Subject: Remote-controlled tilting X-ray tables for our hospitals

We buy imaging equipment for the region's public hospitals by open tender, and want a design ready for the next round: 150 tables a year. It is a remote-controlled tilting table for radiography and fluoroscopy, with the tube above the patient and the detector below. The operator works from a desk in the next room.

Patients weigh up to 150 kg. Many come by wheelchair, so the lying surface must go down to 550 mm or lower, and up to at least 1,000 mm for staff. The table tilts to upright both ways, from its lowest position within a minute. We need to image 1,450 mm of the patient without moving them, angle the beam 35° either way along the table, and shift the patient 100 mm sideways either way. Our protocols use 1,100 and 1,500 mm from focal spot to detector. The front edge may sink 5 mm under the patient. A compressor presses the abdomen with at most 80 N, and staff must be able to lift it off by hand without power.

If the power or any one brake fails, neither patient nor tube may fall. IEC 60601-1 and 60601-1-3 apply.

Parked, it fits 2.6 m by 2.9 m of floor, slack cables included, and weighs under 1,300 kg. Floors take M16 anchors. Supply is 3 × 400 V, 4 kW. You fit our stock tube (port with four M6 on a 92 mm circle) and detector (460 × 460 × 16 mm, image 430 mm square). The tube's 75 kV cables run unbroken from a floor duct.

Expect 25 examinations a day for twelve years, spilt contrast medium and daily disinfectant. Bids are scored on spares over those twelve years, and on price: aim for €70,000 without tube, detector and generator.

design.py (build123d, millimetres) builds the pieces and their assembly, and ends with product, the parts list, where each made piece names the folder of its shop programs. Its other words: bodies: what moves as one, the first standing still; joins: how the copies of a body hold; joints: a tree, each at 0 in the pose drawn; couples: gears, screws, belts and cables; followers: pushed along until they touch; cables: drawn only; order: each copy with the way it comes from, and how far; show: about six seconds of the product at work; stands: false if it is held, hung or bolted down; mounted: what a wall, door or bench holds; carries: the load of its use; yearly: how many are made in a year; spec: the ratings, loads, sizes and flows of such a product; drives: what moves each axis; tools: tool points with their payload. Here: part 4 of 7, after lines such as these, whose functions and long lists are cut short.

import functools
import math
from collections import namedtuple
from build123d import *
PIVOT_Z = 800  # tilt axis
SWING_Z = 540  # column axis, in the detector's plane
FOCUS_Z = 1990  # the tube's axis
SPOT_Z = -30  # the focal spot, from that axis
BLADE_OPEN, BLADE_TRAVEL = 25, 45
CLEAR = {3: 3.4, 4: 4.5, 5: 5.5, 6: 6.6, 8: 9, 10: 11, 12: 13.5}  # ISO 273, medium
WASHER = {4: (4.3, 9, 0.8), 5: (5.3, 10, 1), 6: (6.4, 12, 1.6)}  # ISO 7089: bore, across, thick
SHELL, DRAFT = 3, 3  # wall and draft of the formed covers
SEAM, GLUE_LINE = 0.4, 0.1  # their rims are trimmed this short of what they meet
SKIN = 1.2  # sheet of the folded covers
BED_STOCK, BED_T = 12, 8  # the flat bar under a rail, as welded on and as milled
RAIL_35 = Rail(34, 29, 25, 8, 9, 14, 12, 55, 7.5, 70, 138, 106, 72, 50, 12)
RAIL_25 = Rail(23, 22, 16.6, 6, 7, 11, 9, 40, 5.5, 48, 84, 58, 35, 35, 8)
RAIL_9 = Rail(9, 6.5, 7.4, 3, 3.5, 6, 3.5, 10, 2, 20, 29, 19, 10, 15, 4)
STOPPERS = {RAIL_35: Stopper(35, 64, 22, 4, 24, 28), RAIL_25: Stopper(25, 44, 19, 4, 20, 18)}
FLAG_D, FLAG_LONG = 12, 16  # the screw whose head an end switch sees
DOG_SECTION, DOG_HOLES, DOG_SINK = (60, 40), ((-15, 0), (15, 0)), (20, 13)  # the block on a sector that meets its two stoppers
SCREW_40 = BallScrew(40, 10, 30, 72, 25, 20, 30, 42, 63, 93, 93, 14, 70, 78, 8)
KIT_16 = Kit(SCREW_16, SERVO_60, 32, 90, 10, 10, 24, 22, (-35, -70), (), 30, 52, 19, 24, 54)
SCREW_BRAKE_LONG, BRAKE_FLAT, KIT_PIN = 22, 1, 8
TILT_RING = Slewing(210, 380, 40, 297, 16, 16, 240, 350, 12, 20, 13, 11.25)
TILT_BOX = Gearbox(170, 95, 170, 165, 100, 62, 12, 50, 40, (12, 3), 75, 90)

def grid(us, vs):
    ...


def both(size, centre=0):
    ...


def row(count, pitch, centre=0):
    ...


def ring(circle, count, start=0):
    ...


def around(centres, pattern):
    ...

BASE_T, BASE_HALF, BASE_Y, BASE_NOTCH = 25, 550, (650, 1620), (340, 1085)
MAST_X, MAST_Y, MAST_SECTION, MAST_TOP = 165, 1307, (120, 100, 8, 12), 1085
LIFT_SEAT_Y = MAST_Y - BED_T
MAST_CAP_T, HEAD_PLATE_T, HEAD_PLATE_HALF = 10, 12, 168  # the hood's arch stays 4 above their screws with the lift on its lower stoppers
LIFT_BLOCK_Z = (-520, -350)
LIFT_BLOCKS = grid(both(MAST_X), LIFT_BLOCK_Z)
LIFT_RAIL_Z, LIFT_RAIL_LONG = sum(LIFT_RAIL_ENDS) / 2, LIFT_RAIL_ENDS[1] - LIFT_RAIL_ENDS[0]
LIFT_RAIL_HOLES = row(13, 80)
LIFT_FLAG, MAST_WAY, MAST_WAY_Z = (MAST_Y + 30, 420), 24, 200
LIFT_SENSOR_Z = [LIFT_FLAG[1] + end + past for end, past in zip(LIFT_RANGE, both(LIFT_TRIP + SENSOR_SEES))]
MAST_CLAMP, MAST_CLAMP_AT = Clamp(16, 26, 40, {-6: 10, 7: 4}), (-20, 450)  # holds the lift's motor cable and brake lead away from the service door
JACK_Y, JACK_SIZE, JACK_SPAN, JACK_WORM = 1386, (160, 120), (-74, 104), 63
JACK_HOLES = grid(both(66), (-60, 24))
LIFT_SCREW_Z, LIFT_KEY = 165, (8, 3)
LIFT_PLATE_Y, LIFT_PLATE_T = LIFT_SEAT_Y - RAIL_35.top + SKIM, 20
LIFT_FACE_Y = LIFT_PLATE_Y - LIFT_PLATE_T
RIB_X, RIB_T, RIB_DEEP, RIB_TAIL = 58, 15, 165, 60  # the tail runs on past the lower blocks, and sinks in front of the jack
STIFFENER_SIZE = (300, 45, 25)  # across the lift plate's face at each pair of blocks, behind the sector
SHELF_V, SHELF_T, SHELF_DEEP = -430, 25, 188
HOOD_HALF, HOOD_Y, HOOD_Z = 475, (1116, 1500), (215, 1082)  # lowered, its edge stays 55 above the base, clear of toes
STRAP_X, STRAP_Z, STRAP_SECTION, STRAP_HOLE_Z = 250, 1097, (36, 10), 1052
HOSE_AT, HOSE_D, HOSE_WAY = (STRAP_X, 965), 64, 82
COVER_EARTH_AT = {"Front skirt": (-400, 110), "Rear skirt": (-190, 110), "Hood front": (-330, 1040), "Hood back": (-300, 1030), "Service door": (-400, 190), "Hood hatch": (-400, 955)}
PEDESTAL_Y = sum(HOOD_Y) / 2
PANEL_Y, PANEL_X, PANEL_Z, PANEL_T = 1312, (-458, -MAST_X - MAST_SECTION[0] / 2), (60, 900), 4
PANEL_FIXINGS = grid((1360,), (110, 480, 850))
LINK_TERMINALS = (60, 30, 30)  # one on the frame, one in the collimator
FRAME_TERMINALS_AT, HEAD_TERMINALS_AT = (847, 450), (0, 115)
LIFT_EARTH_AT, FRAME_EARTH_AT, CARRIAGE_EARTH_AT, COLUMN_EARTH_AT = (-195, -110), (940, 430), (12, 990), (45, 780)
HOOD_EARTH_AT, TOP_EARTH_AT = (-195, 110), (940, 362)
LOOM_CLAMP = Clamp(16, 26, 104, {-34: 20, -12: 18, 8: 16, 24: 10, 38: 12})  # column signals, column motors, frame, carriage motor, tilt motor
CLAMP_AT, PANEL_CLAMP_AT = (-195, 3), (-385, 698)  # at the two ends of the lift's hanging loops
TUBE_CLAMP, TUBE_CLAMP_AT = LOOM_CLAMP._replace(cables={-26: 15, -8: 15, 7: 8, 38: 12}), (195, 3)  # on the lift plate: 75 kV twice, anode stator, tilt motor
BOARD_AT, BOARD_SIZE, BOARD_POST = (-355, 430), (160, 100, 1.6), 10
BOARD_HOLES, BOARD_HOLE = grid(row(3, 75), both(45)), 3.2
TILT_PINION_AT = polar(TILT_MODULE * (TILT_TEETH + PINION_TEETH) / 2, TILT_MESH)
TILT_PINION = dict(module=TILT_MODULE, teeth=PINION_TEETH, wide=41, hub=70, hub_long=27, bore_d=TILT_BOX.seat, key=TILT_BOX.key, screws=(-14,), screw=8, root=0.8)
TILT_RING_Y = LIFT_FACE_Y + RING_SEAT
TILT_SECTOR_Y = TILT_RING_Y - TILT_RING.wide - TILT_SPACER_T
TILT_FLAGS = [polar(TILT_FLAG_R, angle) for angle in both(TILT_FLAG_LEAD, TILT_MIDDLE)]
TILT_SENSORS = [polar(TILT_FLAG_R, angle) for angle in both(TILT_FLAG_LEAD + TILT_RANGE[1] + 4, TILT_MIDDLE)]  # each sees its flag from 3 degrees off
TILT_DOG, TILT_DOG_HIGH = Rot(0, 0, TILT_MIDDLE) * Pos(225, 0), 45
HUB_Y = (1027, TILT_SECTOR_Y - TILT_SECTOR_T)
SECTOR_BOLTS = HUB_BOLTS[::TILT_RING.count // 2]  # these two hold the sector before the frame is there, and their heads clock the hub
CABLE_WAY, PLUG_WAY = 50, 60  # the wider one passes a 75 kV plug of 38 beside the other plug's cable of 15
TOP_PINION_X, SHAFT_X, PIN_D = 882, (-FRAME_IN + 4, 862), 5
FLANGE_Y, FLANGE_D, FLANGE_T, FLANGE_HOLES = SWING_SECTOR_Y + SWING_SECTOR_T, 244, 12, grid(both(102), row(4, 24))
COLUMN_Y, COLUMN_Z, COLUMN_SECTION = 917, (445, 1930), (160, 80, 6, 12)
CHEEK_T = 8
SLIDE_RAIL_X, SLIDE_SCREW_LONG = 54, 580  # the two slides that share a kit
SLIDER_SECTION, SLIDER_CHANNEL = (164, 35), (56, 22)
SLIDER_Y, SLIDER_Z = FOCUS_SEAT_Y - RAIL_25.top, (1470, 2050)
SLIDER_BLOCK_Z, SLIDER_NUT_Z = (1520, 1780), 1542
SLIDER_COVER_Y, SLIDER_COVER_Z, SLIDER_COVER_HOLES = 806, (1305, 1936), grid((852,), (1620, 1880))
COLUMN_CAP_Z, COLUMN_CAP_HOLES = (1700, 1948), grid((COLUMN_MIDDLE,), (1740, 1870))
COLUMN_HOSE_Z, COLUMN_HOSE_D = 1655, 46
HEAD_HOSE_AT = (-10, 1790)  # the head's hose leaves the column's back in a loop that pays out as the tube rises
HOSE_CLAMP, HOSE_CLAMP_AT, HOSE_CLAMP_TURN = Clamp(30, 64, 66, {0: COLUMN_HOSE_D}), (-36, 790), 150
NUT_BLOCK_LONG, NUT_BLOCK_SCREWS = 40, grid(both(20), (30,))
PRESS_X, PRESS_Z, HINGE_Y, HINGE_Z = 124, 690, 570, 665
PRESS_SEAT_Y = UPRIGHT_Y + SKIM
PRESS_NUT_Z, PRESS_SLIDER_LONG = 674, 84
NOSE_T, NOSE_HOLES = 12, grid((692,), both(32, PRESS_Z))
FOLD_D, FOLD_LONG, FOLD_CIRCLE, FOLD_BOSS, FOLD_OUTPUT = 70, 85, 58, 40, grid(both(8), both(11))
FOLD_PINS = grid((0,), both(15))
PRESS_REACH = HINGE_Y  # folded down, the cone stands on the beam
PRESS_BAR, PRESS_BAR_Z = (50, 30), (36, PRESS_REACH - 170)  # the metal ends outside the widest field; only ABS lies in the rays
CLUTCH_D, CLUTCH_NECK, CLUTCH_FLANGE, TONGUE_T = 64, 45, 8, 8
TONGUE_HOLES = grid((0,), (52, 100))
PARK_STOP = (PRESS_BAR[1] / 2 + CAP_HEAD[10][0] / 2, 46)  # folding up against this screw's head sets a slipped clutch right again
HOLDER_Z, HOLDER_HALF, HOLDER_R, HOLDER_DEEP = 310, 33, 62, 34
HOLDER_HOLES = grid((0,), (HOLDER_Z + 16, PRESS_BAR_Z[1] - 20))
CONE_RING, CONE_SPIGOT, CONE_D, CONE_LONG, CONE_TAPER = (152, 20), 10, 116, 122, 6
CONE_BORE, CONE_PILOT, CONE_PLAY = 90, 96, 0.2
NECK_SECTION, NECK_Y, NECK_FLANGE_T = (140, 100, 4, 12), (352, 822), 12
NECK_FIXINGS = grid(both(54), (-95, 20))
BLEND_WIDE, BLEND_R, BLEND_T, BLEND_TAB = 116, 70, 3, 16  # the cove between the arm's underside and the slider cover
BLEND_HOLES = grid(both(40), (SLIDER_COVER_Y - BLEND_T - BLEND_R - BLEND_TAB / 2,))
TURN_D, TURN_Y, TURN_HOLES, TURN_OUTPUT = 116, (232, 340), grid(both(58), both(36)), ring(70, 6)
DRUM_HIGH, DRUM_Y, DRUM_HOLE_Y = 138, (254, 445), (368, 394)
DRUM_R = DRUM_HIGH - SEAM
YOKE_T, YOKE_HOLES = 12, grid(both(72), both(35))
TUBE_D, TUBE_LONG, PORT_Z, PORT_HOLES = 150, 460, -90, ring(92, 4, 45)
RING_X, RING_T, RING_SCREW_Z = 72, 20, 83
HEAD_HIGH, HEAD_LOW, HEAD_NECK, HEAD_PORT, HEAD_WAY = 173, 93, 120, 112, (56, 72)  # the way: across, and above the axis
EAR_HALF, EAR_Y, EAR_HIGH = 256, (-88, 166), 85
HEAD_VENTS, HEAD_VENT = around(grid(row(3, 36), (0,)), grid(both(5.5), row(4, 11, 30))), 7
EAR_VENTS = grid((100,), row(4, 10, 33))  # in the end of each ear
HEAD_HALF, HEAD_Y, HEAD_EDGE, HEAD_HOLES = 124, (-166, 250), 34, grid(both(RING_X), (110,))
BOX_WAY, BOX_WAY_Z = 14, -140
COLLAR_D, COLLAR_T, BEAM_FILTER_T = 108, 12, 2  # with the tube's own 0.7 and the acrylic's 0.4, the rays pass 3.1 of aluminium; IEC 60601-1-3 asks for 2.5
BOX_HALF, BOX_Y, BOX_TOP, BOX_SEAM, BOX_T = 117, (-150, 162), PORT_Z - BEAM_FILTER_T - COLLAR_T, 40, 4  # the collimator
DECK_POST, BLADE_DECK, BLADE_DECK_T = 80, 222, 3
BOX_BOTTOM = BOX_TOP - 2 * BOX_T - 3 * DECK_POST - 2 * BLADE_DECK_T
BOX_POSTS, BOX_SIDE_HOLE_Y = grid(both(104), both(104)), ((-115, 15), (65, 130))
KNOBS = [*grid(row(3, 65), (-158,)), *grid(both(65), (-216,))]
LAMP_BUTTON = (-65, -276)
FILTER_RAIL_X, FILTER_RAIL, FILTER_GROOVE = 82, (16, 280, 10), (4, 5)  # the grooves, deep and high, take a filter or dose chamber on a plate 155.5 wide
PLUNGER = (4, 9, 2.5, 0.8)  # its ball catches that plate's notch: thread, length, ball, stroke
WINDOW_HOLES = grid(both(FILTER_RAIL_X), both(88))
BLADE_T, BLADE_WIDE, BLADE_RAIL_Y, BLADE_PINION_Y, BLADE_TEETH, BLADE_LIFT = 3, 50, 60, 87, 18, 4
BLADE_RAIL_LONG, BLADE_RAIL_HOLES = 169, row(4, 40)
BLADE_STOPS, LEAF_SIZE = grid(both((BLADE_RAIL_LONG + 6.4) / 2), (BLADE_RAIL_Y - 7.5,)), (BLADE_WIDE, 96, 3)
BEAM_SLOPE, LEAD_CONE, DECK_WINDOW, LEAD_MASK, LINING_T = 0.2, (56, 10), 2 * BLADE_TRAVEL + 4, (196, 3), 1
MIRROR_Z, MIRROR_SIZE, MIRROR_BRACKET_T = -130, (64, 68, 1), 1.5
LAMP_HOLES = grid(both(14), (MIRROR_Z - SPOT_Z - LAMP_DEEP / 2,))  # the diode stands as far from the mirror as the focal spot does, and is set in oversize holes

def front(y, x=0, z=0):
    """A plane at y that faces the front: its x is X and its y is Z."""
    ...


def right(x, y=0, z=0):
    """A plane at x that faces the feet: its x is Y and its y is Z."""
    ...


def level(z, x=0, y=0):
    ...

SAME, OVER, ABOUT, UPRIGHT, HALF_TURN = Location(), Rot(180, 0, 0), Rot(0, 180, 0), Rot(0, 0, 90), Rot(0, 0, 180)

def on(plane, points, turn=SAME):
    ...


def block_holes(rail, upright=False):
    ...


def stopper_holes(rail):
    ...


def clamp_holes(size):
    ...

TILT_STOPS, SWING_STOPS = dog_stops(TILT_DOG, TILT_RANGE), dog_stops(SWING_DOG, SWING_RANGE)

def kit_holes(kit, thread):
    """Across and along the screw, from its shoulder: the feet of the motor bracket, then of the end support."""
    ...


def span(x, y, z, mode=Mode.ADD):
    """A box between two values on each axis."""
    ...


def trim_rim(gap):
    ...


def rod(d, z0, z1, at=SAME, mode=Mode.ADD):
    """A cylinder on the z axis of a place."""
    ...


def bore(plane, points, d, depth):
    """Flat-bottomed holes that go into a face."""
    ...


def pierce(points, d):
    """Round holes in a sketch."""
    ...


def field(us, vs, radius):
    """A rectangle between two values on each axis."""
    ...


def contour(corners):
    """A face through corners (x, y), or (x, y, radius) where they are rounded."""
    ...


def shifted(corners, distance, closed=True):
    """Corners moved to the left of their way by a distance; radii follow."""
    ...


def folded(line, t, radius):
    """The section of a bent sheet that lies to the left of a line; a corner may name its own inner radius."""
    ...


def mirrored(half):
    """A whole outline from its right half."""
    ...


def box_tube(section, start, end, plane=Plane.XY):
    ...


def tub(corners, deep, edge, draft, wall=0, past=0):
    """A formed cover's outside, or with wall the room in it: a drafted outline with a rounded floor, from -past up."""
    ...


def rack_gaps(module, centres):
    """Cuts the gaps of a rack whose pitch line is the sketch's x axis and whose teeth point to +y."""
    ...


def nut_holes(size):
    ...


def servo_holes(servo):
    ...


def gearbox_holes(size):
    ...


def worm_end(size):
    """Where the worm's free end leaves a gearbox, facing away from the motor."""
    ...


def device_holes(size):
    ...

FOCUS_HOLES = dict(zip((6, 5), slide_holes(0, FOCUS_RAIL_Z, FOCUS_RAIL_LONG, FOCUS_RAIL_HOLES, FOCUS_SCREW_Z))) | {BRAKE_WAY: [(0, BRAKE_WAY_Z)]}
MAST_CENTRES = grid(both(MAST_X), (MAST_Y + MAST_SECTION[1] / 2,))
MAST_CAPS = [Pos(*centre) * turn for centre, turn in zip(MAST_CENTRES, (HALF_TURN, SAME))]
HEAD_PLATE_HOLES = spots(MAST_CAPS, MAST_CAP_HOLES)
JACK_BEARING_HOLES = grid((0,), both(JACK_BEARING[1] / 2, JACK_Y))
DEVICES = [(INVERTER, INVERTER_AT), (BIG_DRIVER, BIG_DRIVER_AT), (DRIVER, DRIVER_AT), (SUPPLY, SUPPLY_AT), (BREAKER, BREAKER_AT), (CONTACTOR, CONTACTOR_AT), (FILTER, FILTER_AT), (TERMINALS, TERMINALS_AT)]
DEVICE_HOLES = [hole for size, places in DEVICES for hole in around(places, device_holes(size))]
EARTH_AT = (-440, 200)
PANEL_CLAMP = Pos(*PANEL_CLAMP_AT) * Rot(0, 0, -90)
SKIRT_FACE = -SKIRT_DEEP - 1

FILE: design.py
# ---- Slides of the column and the compression unit
def slider_section():
    (wide, thick), (channel, deep) = SLIDER_SECTION, SLIDER_CHANNEL
    return mirrored([(wide / 2, -thick, 1), (wide / 2, 0, 1), (channel / 2, 0, 1), (channel / 2, -deep, 1.5)])


SLIDER_FRONT, SLIDER_SINK = -SLIDER_SECTION[1], 20


def slider(ends, blocks, nut):
    """Its back lies on the blocks at y = 0."""
    with BuildPart() as bar:
        with BuildSketch(Plane.XY.offset(ends[0])):
            add(contour(slider_section()))
        extrude(amount=ends[1] - ends[0])
        with Locations(*on(front(SLIDER_FRONT), around(grid(both(SLIDE_RAIL_X), blocks), block_holes(RAIL_25)))):
            CounterBoreHole(CLEAR[6] / 2, 5.5, SLIDER_SINK)
        bore(front(SLIDER_FRONT), around([(0, nut)], NUT_BLOCK_SCREWS), CLEAR[6], SLIDER_SECTION[1])
    return bar.part


def make_focus_slider():
    with BuildPart() as bar:
        add(slider(SLIDER_Z, SLIDER_BLOCK_Z, SLIDER_NUT_Z))
        with Locations(*on(front(0, z=FOCUS_Z), NECK_FIXINGS, OVER)):
            CounterBoreHole(CLEAR[10] / 2, 8.5, 11)
        for x in (SLIDER_SECTION[0] / 2, 12 - SLIDER_SECTION[0] / 2):
            bore(right(x, -SLIDER_Y), SLIDER_COVER_HOLES, 4, 12)
    return bar.part


PRESS_SLIDER_Y = PRESS_SEAT_Y - RAIL_25.top


def make_press_slider():
    with BuildPart() as bar:
        add(slider(both(PRESS_SLIDER_LONG / 2), (0,), PRESS_NUT_Z - PRESS_Z))
        bore(right(18 - SLIDER_SECTION[0] / 2, -PRESS_SLIDER_Y, -PRESS_Z), NOSE_HOLES, 6, 18)
    return bar.part


def make_press_nose():
    with BuildPart() as nose:
        with BuildSketch():
            add(contour([(0, -20), (135, -17, 5), (135, 67, 5), (109, 67, 5), (85, 36, 10), (34, 27, 4), (34, 57, 10), (12, 57, 10), (0, 20)]))
            pierce([PARK_STOP], 10)
            Circle(FOLD_D / 2)
            pierce([(0, 0)], FOLD_BOSS + 2)
            pierce(ring(FOLD_CIRCLE, 4, 45), CLEAR[4])
            pierce(around([(-HINGE_Y, -HINGE_Z)], NOSE_HOLES), CLEAR[6])
        extrude(amount=NOSE_T)
    return nose.part


def make_clutch_hub():
    """Stands on the fold's output at z = 0; its flange carries one lining."""
    tongue, end = PRESS_BAR[0], PRESS_BAR[0] + TONGUE_T + CLUTCH_FLANGE
    with BuildPart() as hub:
        rod(CLUTCH_NECK, 0, end)
        rod(CLUTCH_D, end - CLUTCH_FLANGE, end)
        rod(CLUTCH_NECK - 7, tongue, end, mode=Mode.SUBTRACT)
        bore(level(tongue), FOLD_OUTPUT, CLEAR[5], tongue)
        bore(level(tongue), FOLD_PINS, PIN_D, tongue)
    return hub.part


def make_clutch_nut():
    """From the tongue at z = 0: lining and thrust plate, disc springs that press with 2.4 kN, and the locked setting nut, drawn as one"""
    with BuildPart() as nut:
        rod(CLUTCH_D, -6, 0)
        rod(CLUTCH_D - 4, -12, -6)
        with BuildSketch(Plane.XY.offset(-12)):
            RegularPolygon(27.5, 6, major_radius=False)
        extrude(amount=-10)
        Hole(CLUTCH_NECK / 2)
        rod(CLUTCH_NECK + 0.2, -12, 0, mode=Mode.SUBTRACT)
    return nut.part


def make_arm_tongue():
    """Lies between the clutch's linings."""
    with BuildPart() as tongue:
        with BuildSketch():
            Circle(CLUTCH_D / 2)
            add(field(both(PRESS_BAR[1] / 2), (0, TONGUE_HOLES[1][1] + 12), 4))
            pierce([(0, 0)], CLUTCH_NECK + 0.3)
            pierce(TONGUE_HOLES, CLEAR[6])
        extrude(amount=TONGUE_T)
    return tongue.part


def make_press_arm():
    wide, thick = PRESS_BAR
    with BuildPart() as arm:
        span(both(wide / 2), both(thick / 2), PRESS_BAR_Z)
        bore(right(24 - wide / 2), TONGUE_HOLES, 6, 24)
        bore(front(-thick / 2), HOLDER_HOLES, 5, 16)
    return arm.part


def arm_cover_body(wall=0, past=0):
    neck, top = PRESS_REACH - HOLDER_R - 12, PRESS_REACH + HOLDER_R
    return tub(mirrored([(HOLDER_HALF, HOLDER_Z - 30, 15), (HOLDER_HALF, neck, 30), (HOLDER_R, neck + 42, 50), (HOLDER_R, top, HOLDER_R - 4)]), HOLDER_DEEP, 6, DRAFT, wall, past)


def make_arm_cover():
    """A channel that carries the cone beyond the end of the metal arm, at 8 MPa under 80 N."""
    with BuildPart() as cover:
        add(arm_cover_body())
        add(arm_cover_body(SHELL, 5), mode=Mode.SUBTRACT)
        span(both(100), (0, HOLDER_Z), (-1, 50), Mode.SUBTRACT)
        bore(level(HOLDER_DEEP), HOLDER_HOLES, CLEAR[5], SHELL)
        bore(level(HOLDER_DEEP), [(0, PRESS_REACH)], CONE_PILOT, SHELL)
    return cover.part


def cone_radius(z, wall=0):
    slope = math.tan(math.radians(CONE_TAPER))
    return CONE_D / 2 - z * slope - wall * math.hypot(1, slope)


SPIGOT_R = [round(cone_radius(z, SHELL) - CONE_PLAY, 2) for z in (0, CONE_SPIGOT)]


def make_cone_ring():
    """A bumper that is open to the rays, with a spigot for the cone and a pilot for the arm cover."""
    radius, thick, inner, pilot = CONE_RING[0] / 2, CONE_RING[1], CONE_BORE / 2, CONE_PILOT / 2 - CONE_PLAY
    with BuildPart() as bumper:
        with BuildSketch(Plane.XZ):
            add(contour([(inner, -SHELL), (pilot, -SHELL), (pilot, 0), (radius - 2, 0), (radius, 2), (radius, thick - 2), (radius - 2, thick), (SPIGOT_R[0], thick),
                         (SPIGOT_R[1], thick + CONE_SPIGOT), (inner, thick + CONE_SPIGOT)]))
        revolve(axis=Axis.Z)
    return bumper.part


def cone_body(wall=0, past=0):
    with BuildPart() as solid:
        with BuildSketch(Plane.XZ):
            add(contour([(0, -past), (cone_radius(-past, wall), -past), (cone_radius(CONE_LONG - wall, wall), CONE_LONG - wall, 40 - wall), (0, CONE_LONG - wall)]))
        revolve(axis=Axis.Z)
    return solid.part


def make_cone():
    with BuildPart() as cone:
        add(cone_body())
        add(cone_body(SHELL, 5), mode=Mode.SUBTRACT)
        trim_rim(GLUE_LINE)
    return cone.part


# ---- Column
def make_column_flange():
    with BuildPart() as flange:
        with BuildSketch():
            Circle(FLANGE_D / 2)
            pierce([(0, 0)], 156)
            pierce(FLANGE_HOLES, CLEAR[12])
        extrude(amount=FLANGE_T)
    return flange.part


def make_column_cheek():
    start, end = FLANGE_Y + FLANGE_T, COLUMN_Y + 60
    with BuildPart() as cheek:
        with BuildSketch():
            add(contour([(start, -80), (end, -86, 10), (end, 200, 20), (COLUMN_Y, 200, 30), (start, 80)]))
        extrude(amount=CHEEK_T)
    return cheek.part


HOSE_CLAMP_PLACE = Pos(*HOSE_CLAMP_AT) * Rot(0, 0, HOSE_CLAMP_TURN)


def make_column_mast():
    wide, deep, wall, _ = COLUMN_SECTION
    with BuildPart() as mast:
        add(box_tube(COLUMN_SECTION, *COLUMN_Z))
        for d, holes in FOCUS_HOLES.items():
            bore(front(-deep / 2), holes, CLEAR.get(d, d), wall)
        bore(front(-deep / 2) * HOSE_CLAMP_PLACE, clamp_holes(HOSE_CLAMP), 6, wall)
        bore(front(-deep / 2), [COLUMN_EARTH_AT], 4, wall)
        bore(right(wide / 2, -COLUMN_Y - deep / 2), COLUMN_CAP_HOLES, 5, wide)
        bore(right(0), [(0, COLUMN_HOSE_Z)], PLUG_WAY, wide / 2)
        bore(front(deep / 2 - wall), [HEAD_HOSE_AT], PLUG_WAY, wall)
    return mast.part


def make_column_cap():
    half, rear, start, radius = COLUMN_SECTION[0] / 2 + SKIN, COLUMN_Y + COLUMN_SECTION[1] + SKIN, SLIDER_Y + 5, 1.5
    with BuildPart() as cap:
        with BuildSketch(Plane.XY.offset(COLUMN_CAP_Z[0])):
            add(folded([(half, start), (half, rear), (-half, rear), (-half, start)], SKIN, radius))
        extrude(amount=COLUMN_CAP_Z[1] - COLUMN_CAP_Z[0] - SKIN - radius)
        with BuildSketch(Plane.YZ):
            add(folded([(rear, COLUMN_CAP_Z[1] - 10), (rear, COLUMN_CAP_Z[1]), (start, COLUMN_CAP_Z[1])], SKIN, radius))
        extrude(amount=half - 5, both=True)
        bore(right(half), COLUMN_CAP_HOLES, CLEAR[5], 2 * half)
        bore(front(rear - SKIN), [HEAD_HOSE_AT], PLUG_WAY, SKIN)
    return cap.part


def make_slider_cover():
    half = SLIDER_SECTION[0] / 2 + SKIN
    with BuildPart() as cover:
        with BuildSketch(Plane.XY.offset(SLIDER_COVER_Z[0])):
            add(folded([(-half, SLIDER_Y), (-half, SLIDER_COVER_Y), (half, SLIDER_COVER_Y), (half, SLIDER_Y)], SKIN, 12))
        extrude(amount=SLIDER_COVER_Z[1] - SLIDER_COVER_Z[0])
        bore(right(half), SLIDER_COVER_HOLES, CLEAR[4], 2 * half)
    return cover.part


# ---- Tube arm and head, from the tube's axis
def make_tube_arm():
    with BuildPart() as arm:
        add(box_tube(NECK_SECTION, -NECK_Y[1], -NECK_Y[0], Plane.XZ))
        bore(level(NECK_SECTION[1] / 2), grid((0,), DRUM_HOLE_Y), 4, NECK_SECTION[1])
        bore(level(NECK_SECTION[2] - NECK_SECTION[1] / 2), BLEND_HOLES, 4, NECK_SECTION[2])
    return arm.part


def make_arm_blend():
    back, top, reach = SLIDER_COVER_Y - SEAM, -NECK_SECTION[1] / 2, BLEND_R + BLEND_T
    tip, toe = back - reach - BLEND_TAB, top - reach - BLEND_T
    with BuildPart() as blend:
        with BuildSketch(Plane.YZ):
            add(contour([(back, top), (tip, top), (tip, top - BLEND_T), (back - BLEND_T, top - BLEND_T, BLEND_R), (back - BLEND_T, toe), (back, toe)]))
        extrude(amount=BLEND_WIDE / 2, both=True)
        bore(level(top), BLEND_HOLES, CLEAR[4], BLEND_T)
    return blend.part


def make_arm_root_flange():
    with BuildPart() as flange:
        with BuildSketch():
            add(contour(mirrored([(SLIDER_SECTION[0] / 2 - 1, -115, 6), (SLIDER_SECTION[0] / 2 - 1, SLIDER_Z[1] - FOCUS_Z, 12)])))
            pierce(NECK_FIXINGS, 10)
        extrude(amount=NECK_FLANGE_T)
    return flange.part


def make_arm_tip_flange():
    with BuildPart() as flange:
        with BuildSketch():
            RectangleRounded(NECK_SECTION[0] + 16, NECK_SECTION[1] + 20, 15)
            pierce([(0, 0)], 50)
            pierce(TURN_HOLES, 8)
        extrude(amount=NECK_FLANGE_T)
    return flange.part


def drum_line():
    """Radius and y of the drum's outside, drawn on past both of its rims."""
    return [(DRUM_R - 32, DRUM_Y[0] - 8), (DRUM_R, DRUM_Y[0] + 24, 50), (DRUM_R, DRUM_Y[1] - 27, 38), (DRUM_R - 48, DRUM_Y[1] + 9)]


def make_drum_half():
    with BuildPart() as drum:
        with BuildSketch():
            add(folded([(*corner[:2], *(radius - SHELL for radius in corner[2:])) for corner in drum_line()], SHELL, 0))
        revolve(axis=Axis.Y)
        span(both(200), DRUM_Y, (0, 200), Mode.INTERSECT)
        bore(level(DRUM_R), grid((0,), DRUM_HOLE_Y), CLEAR[4], 10)
    return drum.part


def make_yoke():
    with BuildPart() as yoke:
        with BuildSketch():
            RectangleRounded(2 * RING_X + RING_T + 4, 104, 8)
            pierce(TURN_OUTPUT + YOKE_HOLES, CLEAR[8])
        extrude(amount=YOKE_T)
    return yoke.part


def make_ring_saddle():
    root, high = TURN_Y[0] - YOKE_T, -PORT_Z
    with BuildPart() as saddle:
        with BuildSketch():
            add(contour([(1, -high), (130, -high, 10), (root, -50), (root, 50), (130, high, 10), (1, high)]))
            Circle(TUBE_D / 2, mode=Mode.SUBTRACT)
            pierce([(145, 0)], 80)
        extrude(amount=RING_T / 2, both=True)
        bore(right(21), grid(both(RING_SCREW_Z), (0,)), 6, 20)
        bore(right(root), [(z, 0) for x, z in YOKE_HOLES if x > 0], 8, 25)
        for y in (-high, high - 14):
            bore(front(y), [(HEAD_HOLES[0][1], 0)], 4, 14)
    return saddle.part


RING_EAR = 42


def make_ring_cap():
    with BuildPart() as cap:
        with BuildSketch():
            Circle(TUBE_D / 2 + 12)
            Rectangle(2 * RING_EAR, -2 * PORT_Z)
            Circle(TUBE_D / 2, mode=Mode.SUBTRACT)
            with Locations((-1, 0)):
                Rectangle(100, 200, align=(Align.MIN, Align.CENTER), mode=Mode.SUBTRACT)
        extrude(amount=RING_T / 2, both=True)
        bore(right(0), grid(both(RING_SCREW_Z), (0,)), CLEAR[6], RING_EAR)
    return cap.part


def pillow(half, ends, high, radii, edge, wall, past):
    """Half of a rounded body above z = 0, with draft; with wall, the room in it."""
    slope, low = math.tan(math.radians(DRAFT)), -past - wall
    profile = [(ends[0] + low * slope, low), (ends[1] - low * slope, low), (ends[1] - high * slope, high, radii[1]), (ends[0] + high * slope, high, radii[0])]
    with BuildPart() as solid:
        with BuildSketch(Plane.YZ):
            add(contour(shifted(profile, wall)))
        extrude(amount=half + 10, both=True)
        with BuildSketch(Plane.XZ):
            add(contour(mirrored([(half - wall - z * slope, z) for z in (low - 1, high + 1)])))
        extrude(amount=300, both=True, mode=Mode.INTERSECT)
        fillet([e for e in solid.edges() if abs(e.center().X) > half / 2 and e.center().Z > 1 - past], edge - wall)
    return solid.part


def tube_hood_body(high, radii, wall=0, past=0):
    """The middle part, which sweeps back over the tube, and an ear over each of the tube's ends."""
    with BuildPart() as hood:
        add(pillow(HEAD_HALF, HEAD_Y, high, radii, HEAD_EDGE, wall, past))
        add(pillow(EAR_HALF, EAR_Y, EAR_HIGH, (70, 70), 30, wall, past))
    return hood.part


UPPER_HOOD, LOWER_HOOD = (HEAD_HIGH, (150, 70)), (HEAD_LOW, (40, 40))


def tube_hood(high, radii):
    with BuildPart() as hood:
        add(tube_hood_body(high, radii))
        add(tube_hood_body(high, radii, SHELL, 5), mode=Mode.SUBTRACT)
        trim_rim(SEAM)
        bore(front(HEAD_Y[1] - 40), [(0, 0)], HEAD_NECK, 50)
        bore(level(high), HEAD_HOLES, CLEAR[4], SHELL)
    return hood.part


def make_upper_hood():
    with BuildPart() as hood:
        add(tube_hood(*UPPER_HOOD))
        bore(front(HEAD_Y[1] - 40), [(0, HEAD_WAY[1])], HEAD_WAY[0], 50)
        for x in (EAR_HALF, 3 * SHELL - EAR_HALF):
            bore(right(x), EAR_VENTS, HEAD_VENT, 3 * SHELL)
    return hood.part


def make_lower_hood():
    with BuildPart() as hood:
        add(tube_hood(*LOWER_HOOD))
        bore(level(HEAD_LOW), [(0, 0)], HEAD_PORT, SHELL)
        bore(front(HEAD_Y[0]), HEAD_VENTS, HEAD_VENT, 3 * SHELL)
    return hood.part


# ---- Collimator
def make_beam_filter():
    """Clamped between the tube's port and the collar, so it cannot be taken out without tools."""
    with BuildPart() as disc:
        with BuildSketch():
            Circle(COLLAR_D / 2)
            pierce(PORT_HOLES, CLEAR[6])
        extrude(amount=BEAM_FILTER_T)
    return disc.part


def make_port_collar():
    with BuildPart() as collar:
        with BuildSketch():
            Circle(COLLAR_D / 2)
            RectangleRounded(LEAD_CONE[0] + 0.6, LEAD_CONE[0] + 0.6, LEAD_CONE[1], mode=Mode.SUBTRACT)
            pierce(PORT_HOLES, CLEAR[6])
        extrude(amount=COLLAR_T)
    return collar.part


def make_lead_cone():
    """Fills the port collar, and covers the tube's window but for the widest field."""
    wide, radius = LEAD_CONE
    with BuildPart() as cone:
        with BuildSketch():
            RectangleRounded(wide, wide, radius)
        extrude(amount=COLLAR_T)
        with BuildSketch():
            RegularPolygon(BEAM_SLOPE * (SPOT_Z - BOX_TOP), 4, major_radius=False, rotation=45)
        extrude(amount=COLLAR_T, taper=math.degrees(math.atan(BEAM_SLOPE)), mode=Mode.SUBTRACT)
    return cone.part


BOX_FLANGE, BOX_SIDE_HOLE = 24, 15


def box_plate():
    """A channel whose outside lies on z = 0, with its flanges down."""
    half = BOX_HALF - SKIN
    with BuildPart() as plate:
        with BuildSketch(Plane.XZ.offset(13 - BOX_Y[1])):
            add(folded([(half, -BOX_FLANGE), (half, 0), (-half, 0), (-half, -BOX_FLANGE)], BOX_T, BOX_T))
        extrude(amount=BOX_Y[1] - BOX_Y[0] - 26)
        span(both(half - 12), (BOX_Y[0] + 1.5, BOX_Y[1] - 1.5), (-BOX_T, 0))
        bore(right(half), grid(sum(BOX_SIDE_HOLE_Y, ()), (-BOX_SIDE_HOLE,)), 4, 2 * half)
    return plate.part


def make_collimator_top():
    with BuildPart() as plate:
        add(box_plate())
        bore(SAME, [(0, 0)], 46, BOX_T)
        bore(SAME, PORT_HOLES, CLEAR[6], BOX_T)
        bore(SAME, BOX_POSTS + around([HEAD_TERMINALS_AT], device_holes(LINK_TERMINALS)), 4, BOX_T)
        bore(SAME, LAMP_HOLES, CLEAR[4] + 1, BOX_T)
    return plate.part


def make_collimator_bottom():
    with BuildPart() as plate:
        add(box_plate())
        span(both(70), both(75), (-BOX_T, 0), Mode.SUBTRACT)
        bore(SAME, BOX_POSTS, CLEAR[4], BOX_T)
        bore(SAME, WINDOW_HOLES, 4, BOX_T)
    return plate.part


BOX_SIDE_Z = (BOX_TOP - BOX_SIDE_HOLE, BOX_BOTTOM + BOX_SIDE_HOLE)
BOX_FRONT_LINE = [(-BOX_HALF, BOX_SEAM - 0.3), (-BOX_HALF, BOX_Y[0]), (BOX_HALF, BOX_Y[0]), (BOX_HALF, BOX_SEAM - 0.3)]
BOX_BACK_LINE = [(BOX_HALF, BOX_SEAM + 0.3), (BOX_HALF, BOX_Y[1]), (-BOX_HALF, BOX_Y[1]), (-BOX_HALF, BOX_SEAM + 0.3)]
BOX_CORNER = 9


def box_case(line, holes):
    with BuildPart() as case:
        with BuildSketch(Plane.XY.offset(BOX_BOTTOM)):
            add(folded(line, SKIN, BOX_CORNER))
        extrude(amount=BOX_TOP - BOX_BOTTOM)
        bore(right(BOX_HALF), grid(holes, BOX_SIDE_Z), CLEAR[4], 2 * BOX_HALF)
    return case.part

def make_collimator_front():
    with BuildPart() as case:
        add(box_case(BOX_FRONT_LINE, BOX_SIDE_HOLE_Y[0]))
        bore(front(BOX_Y[0]), [*KNOBS, LAMP_BUTTON], 10.2, SKIN)
    return case.part


def make_collimator_back():
    with BuildPart() as case:
        add(box_case(BOX_BACK_LINE, BOX_SIDE_HOLE_Y[1]))
        bore(front(BOX_Y[1] - SKIN), [(0, BOX_WAY_Z)], BOX_WAY, SKIN)
    return case.part


def case_lining(line, wall_y, holes):
    """Lead on the inside of a case, cut back round the flanges of the two plates."""
    with BuildPart() as lining:
        with BuildSketch(Plane.XY.offset(BOX_BOTTOM + BOX_T + 0.5)):
            add(folded([corner[:2] for corner in shifted(line, SKIN + GLUE_LINE, closed=False)], LINING_T, BOX_CORNER - GLUE_LINE - LINING_T))
        extrude(amount=BOX_TOP - BOX_BOTTOM - 2 * BOX_T - 1)
        for z in (BOX_BOTTOM, BOX_TOP):
            span(both(BOX_HALF), (BOX_Y[0] + 12, BOX_Y[1] - 12), both(BOX_FLANGE + 0.5, z), Mode.SUBTRACT)
        bore(front(wall_y - 5), holes, 20, 10)
    return lining.part


def make_front_lining():
    return case_lining(BOX_FRONT_LINE, BOX_Y[0], [*KNOBS, LAMP_BUTTON])


def make_back_lining():
    return case_lining(BOX_BACK_LINE, BOX_Y[1], [(0, BOX_WAY_Z)])


BLADE_MOTOR_HOLES = grid(both(8.5), (BLADE_PINION_Y,))


def make_blade_deck():
    with BuildPart() as deck:
        with BuildSketch():
            RectangleRounded(BLADE_DECK, BLADE_DECK, 5)
            RectangleRounded(DECK_WINDOW, DECK_WINDOW, 3, mode=Mode.SUBTRACT)
            pierce(BOX_POSTS, CLEAR[4])
            pierce(grid(BLADE_RAIL_HOLES, (BLADE_RAIL_Y,)) + BLADE_STOPS, 3)
            pierce([(0, BLADE_PINION_Y)], 7.3)
            pierce(BLADE_MOTOR_HOLES, CLEAR[3])
        extrude(amount=BLADE_DECK_T)
    return deck.part


def make_lead_mask():
    wide, thick = LEAD_MASK
    with BuildPart() as mask:
        with BuildSketch():
            RectangleRounded(wide, wide, 5)
            RectangleRounded(DECK_WINDOW, DECK_WINDOW, 3, mode=Mode.SUBTRACT)
            pierce([(0, BLADE_PINION_Y)], 27)
            pierce(BLADE_STOPS + grid(BLADE_RAIL_HOLES, (BLADE_RAIL_Y,)), 4)
        extrude(amount=-thick)
    return mask.part


BLADE_PITCH = both(BLADE_TEETH / 2, BLADE_PINION_Y)
BLADE_GAPS = row(20, math.pi, BLADE_OPEN)
BLADE_TAIL = 58


def make_low_blade(gaps=BLADE_GAPS):
    """Carries a lead leaf; its edge lies on x = 0."""
    tips = BLADE_PITCH[0] + 1
    with BuildPart() as blade:
        with BuildSketch():
            add(contour([(-BLADE_WIDE, -BLADE_WIDE, 3), (0, -BLADE_WIDE), (0, tips - 8, 2), (BLADE_TAIL, tips - 8), (BLADE_TAIL, tips), (-BLADE_WIDE, tips, 3)]))
            with Locations((0, BLADE_PITCH[0])):
                rack_gaps(1, gaps)
            pierce(around([(-BLADE_WIDE / 2, BLADE_RAIL_Y)], block_holes(RAIL_9)), CLEAR[3])
        extrude(amount=BLADE_T)
    return blade.part


def make_high_blade(gaps=BLADE_GAPS):
    """Its rack reaches round the far side of the pinion."""
    tips = BLADE_PITCH[1] - 1
    with BuildPart() as blade:
        with BuildSketch():
            add(contour([(0, -BLADE_WIDE), (BLADE_WIDE, -BLADE_WIDE, 3), (BLADE_WIDE, tips + 8, 8), (-BLADE_TAIL, tips + 8), (-BLADE_TAIL, tips), (24, tips, 2), (24, BLADE_WIDE, 2), (0, BLADE_WIDE)]))
            with Locations((BLADE_WIDE / 2, BLADE_RAIL_Y)):
                Rectangle(24, 24)
            with Locations(Pos(0, BLADE_PITCH[1]) * HALF_TURN):
                rack_gaps(1, gaps)
            pierce(around([(BLADE_WIDE / 2, BLADE_RAIL_Y)], block_holes(RAIL_9)), CLEAR[3])
        extrude(amount=BLADE_T)
    return blade.part


def make_blade_shim():
    with BuildPart() as shim:
        with BuildSketch():
            RectangleRounded(20, 21, 2)
            pierce(block_holes(RAIL_9), CLEAR[3])
        extrude(amount=BLADE_LIFT)
    return shim.part


MIRROR_SLOPE = Pos(0, 0, MIRROR_Z) * Rot(-45, 0, 0)  # on the beam's axis, facing the lamp from below
MIRROR_HOLES = [hole for hole in PORT_HOLES if hole[1] < 0]


def make_mirror_bracket():
    top = BOX_TOP - BOX_T
    with BuildPart() as bracket:
        with BuildSketch(Plane.YZ):
            add(folded([(32, MIRROR_Z - 32), (MIRROR_Z - top, top), (-44, top)], MIRROR_BRACKET_T, 2))
        extrude(amount=42, both=True)
        bore(level(top), MIRROR_HOLES, CLEAR[6], MIRROR_BRACKET_T)
        span(both(26), (-27, 26), (MIRROR_Z, top), Mode.SUBTRACT)  # lets the rays and the light through
        with Locations(MIRROR_SLOPE):
            span(both(26), (-10, 37), both(3), Mode.SUBTRACT)
    return bracket.part


def make_exit_window():
    with BuildPart() as pane:
        with BuildSketch():
            RectangleRounded(180, 196, 4)
            pierce(WINDOW_HOLES, CLEAR[4])
        extrude(amount=2)
    return pane.part


def make_filter_rail():
    """Its groove faces +x."""
    (wide, long, high), (deep, gap) = FILTER_RAIL, FILTER_GROOVE
    with BuildPart() as rail:
        span(both(wide / 2), both(long / 2), (0, high))
        span((wide / 2 - deep, wide), both(long), both(gap / 2, high / 2), Mode.SUBTRACT)
        bore(level(high), [(0, y) for x, y in WINDOW_HOLES if x > 0], CLEAR[4], high)
        bore(right(wide / 2), [(0, high / 2)], PLUNGER[0], wide)
    return rail.part


# ---- Where each copy stands, which link carries it and how it comes in, in the order of assembly
UP, DOWN, FRONT, REAR, HEAD, FEET = (Vector(way) for way in ((0, 0, 1), (0, 0, -1), (0, -1, 0), (0, 1, 0), (-1, 0, 0), (1, 0, 0)))
PLACES, BODIES = {}, {"base": []}


def fit(body, name, *places):
    """Notes copies of a piece on a link, and gives their names."""
    known = PLACES.setdefault(name, [])
    names = [f"{name}-{len(known) + k + 1}" for k in range(len(places))]
    known.extend(places)
    BODIES.setdefault(body, []).extend(names)
    return names


def every(name):
    return [f"{name}-{k + 1}" for k in range(len(PLACES[name]))]


def numbers(point):
    return [round(value, 3) + 0.0 for value in point]


def axis_of(place):
    return (place * Pos(0, 0, 1)).position - place.position


def put(names, *moves):
    """A step; the moves lead from the place outward."""
    if len(moves) == 1:
        return {"put": names, "from": numbers(moves[0].normalized()), "travel": round(moves[0].length)}
    return {"put": names, "path": [numbers(move) for move in moves]} if moves else {"put": names}


def aside(name, steps, *moves):
    return [{"group": name, "steps": steps}, put([f"@{name}"], *moves)]


def inserts(body, name, places, travel):
    """Steps for copies that each come in along their own axis."""
    ways = {}
    for copy, place in zip(fit(body, name, *places) if places else (), places):
        ways.setdefault(tuple(numbers(axis_of(place))), []).append(copy)
    return [put(names, Vector(way) * travel) for way, names in ways.items()]


def screws(body, d, length, places, kind="Cap screw", way_in=None):
    return inserts(body, f"{kind} M{d}x{length}", places, way_in or length + 2)


def buttons(body, d, length, places):
    return screws(body, d, length, places, "Button screw")


def cover_screws(body, d, length, places):
    """Washers spread their load on a plastic cover."""
    return inserts(body, f"Washer M{d}", places, 5) + buttons(body, d, length, [place * level(WASHER[d][2]) for place in places])


LUG_TOP = WASHER[4][2] + 1


def earth_lug(body, face):
    """The toothed washer bites into a spot that is masked against the coat."""
    return [*inserts(body, "Toothed washer", [face], 30), *inserts(body, "Earth lug", [face * level(WASHER[4][2])], 30)]


def earth_point(body, face):
    return [*earth_lug(body, face), *screws(body, 4, 8, [face * level(LUG_TOP)])]


def earth_stud(body, inside):
    """On a cover that is too thin for a thread."""
    return [*buttons(body, 4, 10, [inside * level(-SKIN) * OVER]), *earth_lug(body, inside), *inserts(body, "Nut M4", [inside * level(LUG_TOP)], 30)]


def link_terminals(body, place, way):
    return [put(fit(body, "Link terminals", place), way), *screws(body, 4, 8, on(place * level(3), device_holes(LINK_TERMINALS)), way_in=60)]


def sides(half, points, z=0):
    """Places on the two faces of something that is symmetric about x = 0."""
    return on(right(half, z=z), points) + on(right(-half, z=z), points, ABOUT)


def rails(body, name, rail, places, holes, length):
    way = axis_of(places[0])
    heads = [place * Pos(x, 0, rail.high - rail.sink) for place in places for x in holes]
    return [put(fit(body, name, *places), 50 * way), *screws(body, rail.screw, length, heads)]


def beds(body, name, seats):
    return inserts(body, name, [seat * level(-BED_T) for seat in seats], 30)


def stoppers_at(body, rail, ends, length, kind="Cap screw"):
    size = STOPPERS[rail]
    return [*inserts(body, f"Size {size.size} stopper", ends, 30), *screws(body, rail.screw, length, [head for end in ends for head in on(end * level(size.high), stopper_holes(rail))], kind)]


def stoppers(body, rail, places, rail_long, length):
    """One at each end of the rails in these places."""
    return stoppers_at(body, rail, [place * turn * Pos(rail_long / 2, 0) for place in places for turn in (SAME, HALF_TURN)], length)


def dog_on(body, name, place, high, length):
    return [*inserts(body, name, [place], 30), *screws(body, 12, length, on(place * level(high - DOG_SINK[1]), DOG_HOLES), way_in=length + 20)]


def cable_clamp(body, name, size, place, d, length):
    return [*inserts(body, name, [place], 30), *screws(body, d, length, on(place * level(size.high), clamp_holes(size)))]


def pins(body, d, length, places, way_in=None):
    return inserts(body, f"Spring pin {d}x{length}", places, way_in or length + 2)


def ball_screw_drive(axis, family, kit, at, nut_along, thread, fixed, moving, *moves):
    """Screw, nut, bearings and motor are built up on the bench, and screwed to their link as one. Each screw can hold a weight over the patient, so it has a safety nut and its own brake."""
    size, turning, along = kit.screw, f"{axis.lower()} screw", axis_of(at)
    nut, motor, end = at * Pos(0, 0, nut_along), at * Pos(0, 0, -kit.long), at * Pos(0, 0, thread)
    feet, ears = kit_holes(kit, thread)
    safety_nut = fit(moving, f"{family} safety nut", nut)
    brake = fit(fixed, f"{family} screw brake", end) + fit(turning, f"{family} brake disc", end)
    bench = [
        put(fit(turning, f"{family} ball screw", at) + fit(moving, f"{family} ball nut", nut) + safety_nut),
        put(fit(moving, f"{family} nut block", nut), (thread + 50) * along),
        *screws(moving, size.screw, 20, on(nut * level(-size.flange_t), nut_holes(size), OVER)),
        put(fit(fixed, f"{family} motor bracket", at) + fit(turning, f"{family} fixed bearing", at), -100 * along),
        put(fit(turning, f"{family} coupling", at), -120 * along),
        put(fit(fixed, f"{axis} motor", motor) + fit(turning, f"{axis} rotor", motor), -60 * along),
        *screws(fixed, kit.servo.screw, kit.servo.flange * 2, on(motor * level(-kit.servo.flange), servo_holes(kit.servo), OVER)),
        put(fit(fixed, f"{family} end support", end) + fit(turning, f"{family} end bearing", end) + brake, 50 * along),
    ]
    return [
        *aside(f"{axis.lower()} drive", bench, *moves),
        *screws(fixed, size.screw, kit.slab + 6, on(at * front(kit.slab - kit.high), feet, ABOUT), way_in=120),
        *pins(fixed, KIT_PIN, kit.slab + 6, on(at * front(kit.slab - kit.high), grid(both(kit.foot_x), kit.pins), ABOUT), way_in=120),
        *screws(fixed, size.screw, kit.end_ear + 6, on(at * front(kit.end_ear - kit.high), ears, ABOUT), way_in=120),
    ]


def upright_slide(axis, fixed, moving, face, x, rail_z, rail_long, rail_holes, blocks, screw_z, nut_z):
    lines = both(SLIDE_RAIL_X, x)
    return [
        *ball_screw_drive(axis, "Slide", KIT_16, Pos(x, face - KIT_16.high, screw_z) * HALF_TURN, nut_z - screw_z, SLIDE_SCREW_LONG, fixed, moving, 25 * FRONT, 150 * UP, 100 * FRONT),
        *rails(fixed, f"{axis} rail", RAIL_25, on(front(face), grid(lines, (rail_z,)), UPRIGHT), rail_holes, 20),
        put(fit(moving, "Size 25 block", *on(front(face), grid(lines, blocks), UPRIGHT)), (rail_long + 50) * UP),
        *stoppers(fixed, RAIL_25, [front(face, lines[1], rail_z) * UPRIGHT], rail_long, 25),
    ]


def slider_screws(body, face, x, blocks, nut_z):
    outside = face - RAIL_25.top + SLIDER_FRONT
    return [
        *screws(body, 6, 22, on(front(outside + SLIDER_SINK), around(grid(both(SLIDE_RAIL_X, x), blocks), block_holes(RAIL_25)))),
        *screws(body, 6, 25, on(front(outside), around([(x, nut_z)], NUT_BLOCK_SCREWS))),
    ]


def set_screws(body, pinion, place, length):
    return screws(body, pinion["screw"], length, on(place * front(pinion["bore_d"] / 2 + length), grid((0,), pinion["screws"]), ABOUT), "Set screw")


def motor_on(size, place):
    return place * Pos(0, size.above, -size.thick / 2) * Rot(90, 0, 0) * HALF_TURN


def tilt_plane(y):
    return front(y, z=PIVOT_Z)


def swing_plane(y):
    return front(y, z=SWING_Z)


def head_plane(y):
    return front(y, z=FOCUS_Z)


JACK = level(BASE_T, y=JACK_Y)
JACK_MOTOR = right(JACK_SIZE[0] / 2, JACK_Y + JACK_WORM, BASE_T + JACK_SIZE[1] / 2) * ABOUT
JACK_BRAKE = JACK_MOTOR * level(JACK_SIZE[0])
LIFT_NUT = level(PIVOT_Z + SHELF_V, y=JACK_Y)
HEAD_PLATE_TOP = MAST_TOP + MAST_CAP_T + HEAD_PLATE_T
JACK_TOP = level(HEAD_PLATE_TOP, y=JACK_Y) * UPRIGHT


LIFT_RAILS = on(front(LIFT_SEAT_Y), grid(both(MAST_X), (LIFT_RAIL_Z,)), UPRIGHT)
LIFT_CLAMP = tilt_plane(LIFT_PLATE_Y) * Pos(*CLAMP_AT) * ABOUT
MAST_CLAMP_PLACE = front(MAST_Y + MAST_SECTION[1], -MAST_X) * Pos(*MAST_CLAMP_AT) * ABOUT * UPRIGHT


def pedestal():
    return [
        put(fit("base", "Base plate", SAME)),
        put(fit("base", "Mast", *on(level(BASE_T), MAST_CENTRES)), 50 * UP),
        put(fit("base", "Mast cap", *[level(MAST_TOP) * place for place in MAST_CAPS]), 50 * UP),
        *beds("base", "Lift bed", LIFT_RAILS),
        *rails("base", "Lift rail", RAIL_35, LIFT_RAILS, LIFT_RAIL_HOLES, 25),
        put(fit("lift", "Size 35 block", *on(tilt_plane(LIFT_SEAT_Y), LIFT_BLOCKS, UPRIGHT)), 900 * UP),
        *stoppers("base", RAIL_35, LIFT_RAILS, LIFT_RAIL_LONG, 30),
        *inserts("base", "Lift switch", on(right(MAST_X - MAST_SECTION[0] / 2), grid(LIFT_FLAG[:1], LIFT_SENSOR_Z), ABOUT), 40),
        *inserts("base", "Mast grommet", [front(MAST_Y + MAST_SECTION[1], MAST_X, MAST_WAY_Z) * ABOUT], 30),
        *cable_clamp("base", "Mast clamp", MAST_CLAMP, MAST_CLAMP_PLACE, 4, 35),
        *aside("jack", [  # the keyed journal, H7/k6, is pressed in on the bench with the hollow shaft on an anvil, which spares the gearbox's bearings
            put(fit("base", "Lift gearbox", JACK) + fit("base", "Lift motor", JACK_MOTOR) + fit("base", "Lift worm brake", JACK_BRAKE) + fit("lift screw", "Lift worm wheel", JACK)),
            put(fit("lift screw", "Lift ball screw", level(LIFT_SCREW_Z, y=JACK_Y)) + fit("lift", "Lift ball nut", LIFT_NUT) + fit("lift", "Lift safety nut", LIFT_NUT), 120 * UP),
        ], 400 * REAR),
        *screws("base", 10, 140, on(JACK * level(JACK_SIZE[1]), JACK_HOLES)),
        *aside("lift plate", [
            put(fit("lift", "Lift plate", tilt_plane(LIFT_PLATE_Y))),
            put(fit("lift", "Lift rib", *[right(x, LIFT_PLATE_Y, PIVOT_Z) for x in (-RIB_X - RIB_T, RIB_X)]), 50 * REAR),
            put(fit("lift", "Nut shelf", LIFT_NUT), 220 * REAR),
            put(fit("lift", "Lift stiffener", *[level(PIVOT_Z + z - STIFFENER_SIZE[2] / 2, y=LIFT_FACE_Y) for z in LIFT_BLOCK_Z]), 50 * FRONT),
            *cable_clamp("lift", "Loom clamp", LOOM_CLAMP, LIFT_CLAMP, 4, 35),
            *cable_clamp("lift", "Tube cable clamp", TUBE_CLAMP, tilt_plane(LIFT_PLATE_Y) * Pos(*TUBE_CLAMP_AT) * ABOUT, 4, 35),
            *earth_point("lift", tilt_plane(LIFT_PLATE_Y) * Pos(*LIFT_EARTH_AT) * OVER),
            *earth_point("lift", tilt_plane(LIFT_PLATE_Y) * Pos(*HOOD_EARTH_AT) * OVER),
            *screws("lift", FLAG_D, FLAG_LONG, [right(RIB_X + RIB_T, *LIFT_FLAG)]),
        ], 950 * UP),
        *screws("lift", 8, 30, on(LIFT_NUT * level(-SCREW_40.flange_t), nut_holes(SCREW_40), OVER), way_in=100),
        *screws("lift", 8, 30, on(tilt_plane(LIFT_FACE_Y), around(LIFT_BLOCKS, block_holes(RAIL_35, True)))),
        put(fit("base", "Head plate", level(HEAD_PLATE_TOP - HEAD_PLATE_T)), 80 * UP),
        *screws("base", 8, 25, on(level(HEAD_PLATE_TOP), HEAD_PLATE_HOLES)),
        put(fit("base", "Lift top bearing", JACK_TOP) + fit("lift screw", "Lift top race", JACK_TOP), 50 * UP),
        *screws("base", 8, 25, on(level(HEAD_PLATE_TOP + 10), JACK_BEARING_HOLES)),
    ]


PANEL_FACE = PANEL_Y + PANEL_T
DEVICE_NAMES = ("Tilt inverter", "Large servo driver", "Servo driver", "Power supply", "Circuit breaker", "Contactor", "Mains filter", "Terminal rail")


def electrics():
    board_holes = around([BOARD_AT], BOARD_HOLES)
    return [
        *aside("electrics plate", [
            put(fit("base", "Electrics plate", SAME)),
            *cable_clamp("base", "Loom clamp", LOOM_CLAMP, front(PANEL_Y) * PANEL_CLAMP, 4, 30),
        ], 300 * HEAD),
        *screws("base", 6, 12, on(right(PANEL_X[1] - PANEL_T), PANEL_FIXINGS, ABOUT)),
        *[put(fit("base", name, *on(front(PANEL_FACE), places, ABOUT)), 200 * REAR) for name, (_, places) in zip(DEVICE_NAMES, DEVICES)],
        *screws("base", 4, 8, on(front(PANEL_FACE + 3), DEVICE_HOLES, ABOUT)),
        *earth_point("base", front(PANEL_FACE, *EARTH_AT) * ABOUT),
        *inserts("base", "Standoff M3x10", on(front(PANEL_FACE), board_holes, ABOUT), 10),
        put(fit("base", "Control board", front(PANEL_FACE + BOARD_POST, *BOARD_AT) * ABOUT), 200 * REAR),
        *screws("base", 3, 6, on(front(PANEL_FACE + BOARD_POST + BOARD_SIZE[2]), board_holes, ABOUT)),
    ]


TILT_GEARBOX = tilt_plane(LIFT_PLATE_Y) * Pos(*TILT_PINION_AT)
TILT_WORM_BRAKE = TILT_GEARBOX * worm_end(TILT_BOX)
TILT_SHAFT = (40, 40 + TILT_PINION["hub_long"] + TILT_PINION["wide"])


def tilt_drive():
    motor, pinion = motor_on(TILT_BOX, TILT_GEARBOX), TILT_GEARBOX * level(TILT_SHAFT[0] + TILT_PINION["hub_long"])
    unit = fit("lift", "Tilt gearbox", TILT_GEARBOX) + fit("tilt pinion", "Tilt gearbox shaft", TILT_GEARBOX) + fit("lift", "Tilt worm brake", TILT_WORM_BRAKE)
    return [
        put(unit + fit("lift", "Tilt motor", motor) + fit("lift", "Tilt brake", motor) + fit("lift", "Tilt encoder", motor), 300 * REAR),
        *screws("lift", 12, 40, on(TILT_GEARBOX * level(LIFT_PLATE_T), gearbox_holes(TILT_BOX))),
        put(fit("tilt pinion", "Tilt pinion", pinion), 100 * FRONT),
        *set_screws("tilt pinion", TILT_PINION, pinion, 16),
        *inserts("lift", "End switch", on(tilt_plane(LIFT_FACE_Y), TILT_SENSORS), 20),
        *stoppers_at("lift", RAIL_35, [tilt_plane(LIFT_FACE_Y) * stop for stop in TILT_STOPS], 40),
        put(fit("lift", "Tilt bearing outer ring", tilt_plane(TILT_RING_Y)) + fit("frame", "Tilt bearing inner ring", tilt_plane(TILT_RING_Y)), 100 * FRONT),
        *screws("lift", 12, 45, on(tilt_plane(TILT_RING_Y - TILT_RING.wide + TILT_RING.sink), ring(TILT_RING.outer_circle, TILT_RING.count, TILT_RING.start))),
        put(fit("frame", "Tilt spacer", tilt_plane(TILT_RING_Y - TILT_RING.wide)), 60 * FRONT),
        *aside("sector", [
            put(fit("frame", "Tilt sector", tilt_plane(TILT_SECTOR_Y))),
            *screws("frame", FLAG_D, FLAG_LONG, on(tilt_plane(TILT_SECTOR_Y), TILT_FLAGS, ABOUT)),
            *dog_on("frame", "Tilt dog", tilt_plane(TILT_SECTOR_Y) * TILT_DOG * OVER, TILT_DOG_HIGH, 50),
        ], 60 * FRONT),
        *screws("frame", 12, 70, on(tilt_plane(HUB_Y[1]), SECTOR_BOLTS)),
    ]


HOSE_PLATE = front(HOOD_Y[1] - SKIN - STRAP_SECTION[1], HOSE_AT[0])
HOSE_END = HOSE_PLATE * Pos(0, HOSE_AT[1]) * ABOUT
SKIRT_Y = (PEDESTAL_Y + SKIRT_FACE, PEDESTAL_Y - SKIRT_FACE)
COVER_EARTHS = {name: front(y, *COVER_EARTH_AT[name]) * turn for name, y, turn in (
    ("Front skirt", SKIRT_Y[0] + SKIN, ABOUT), ("Rear skirt", SKIRT_Y[1] - SKIN, SAME), ("Hood front", HOOD_Y[0] + SKIN, ABOUT), ("Hood back", HOOD_Y[1] - SKIN, HALF_TURN),
    ("Service door", SKIRT_Y[1], UPRIGHT), ("Hood hatch", HOOD_Y[1], UPRIGHT))}
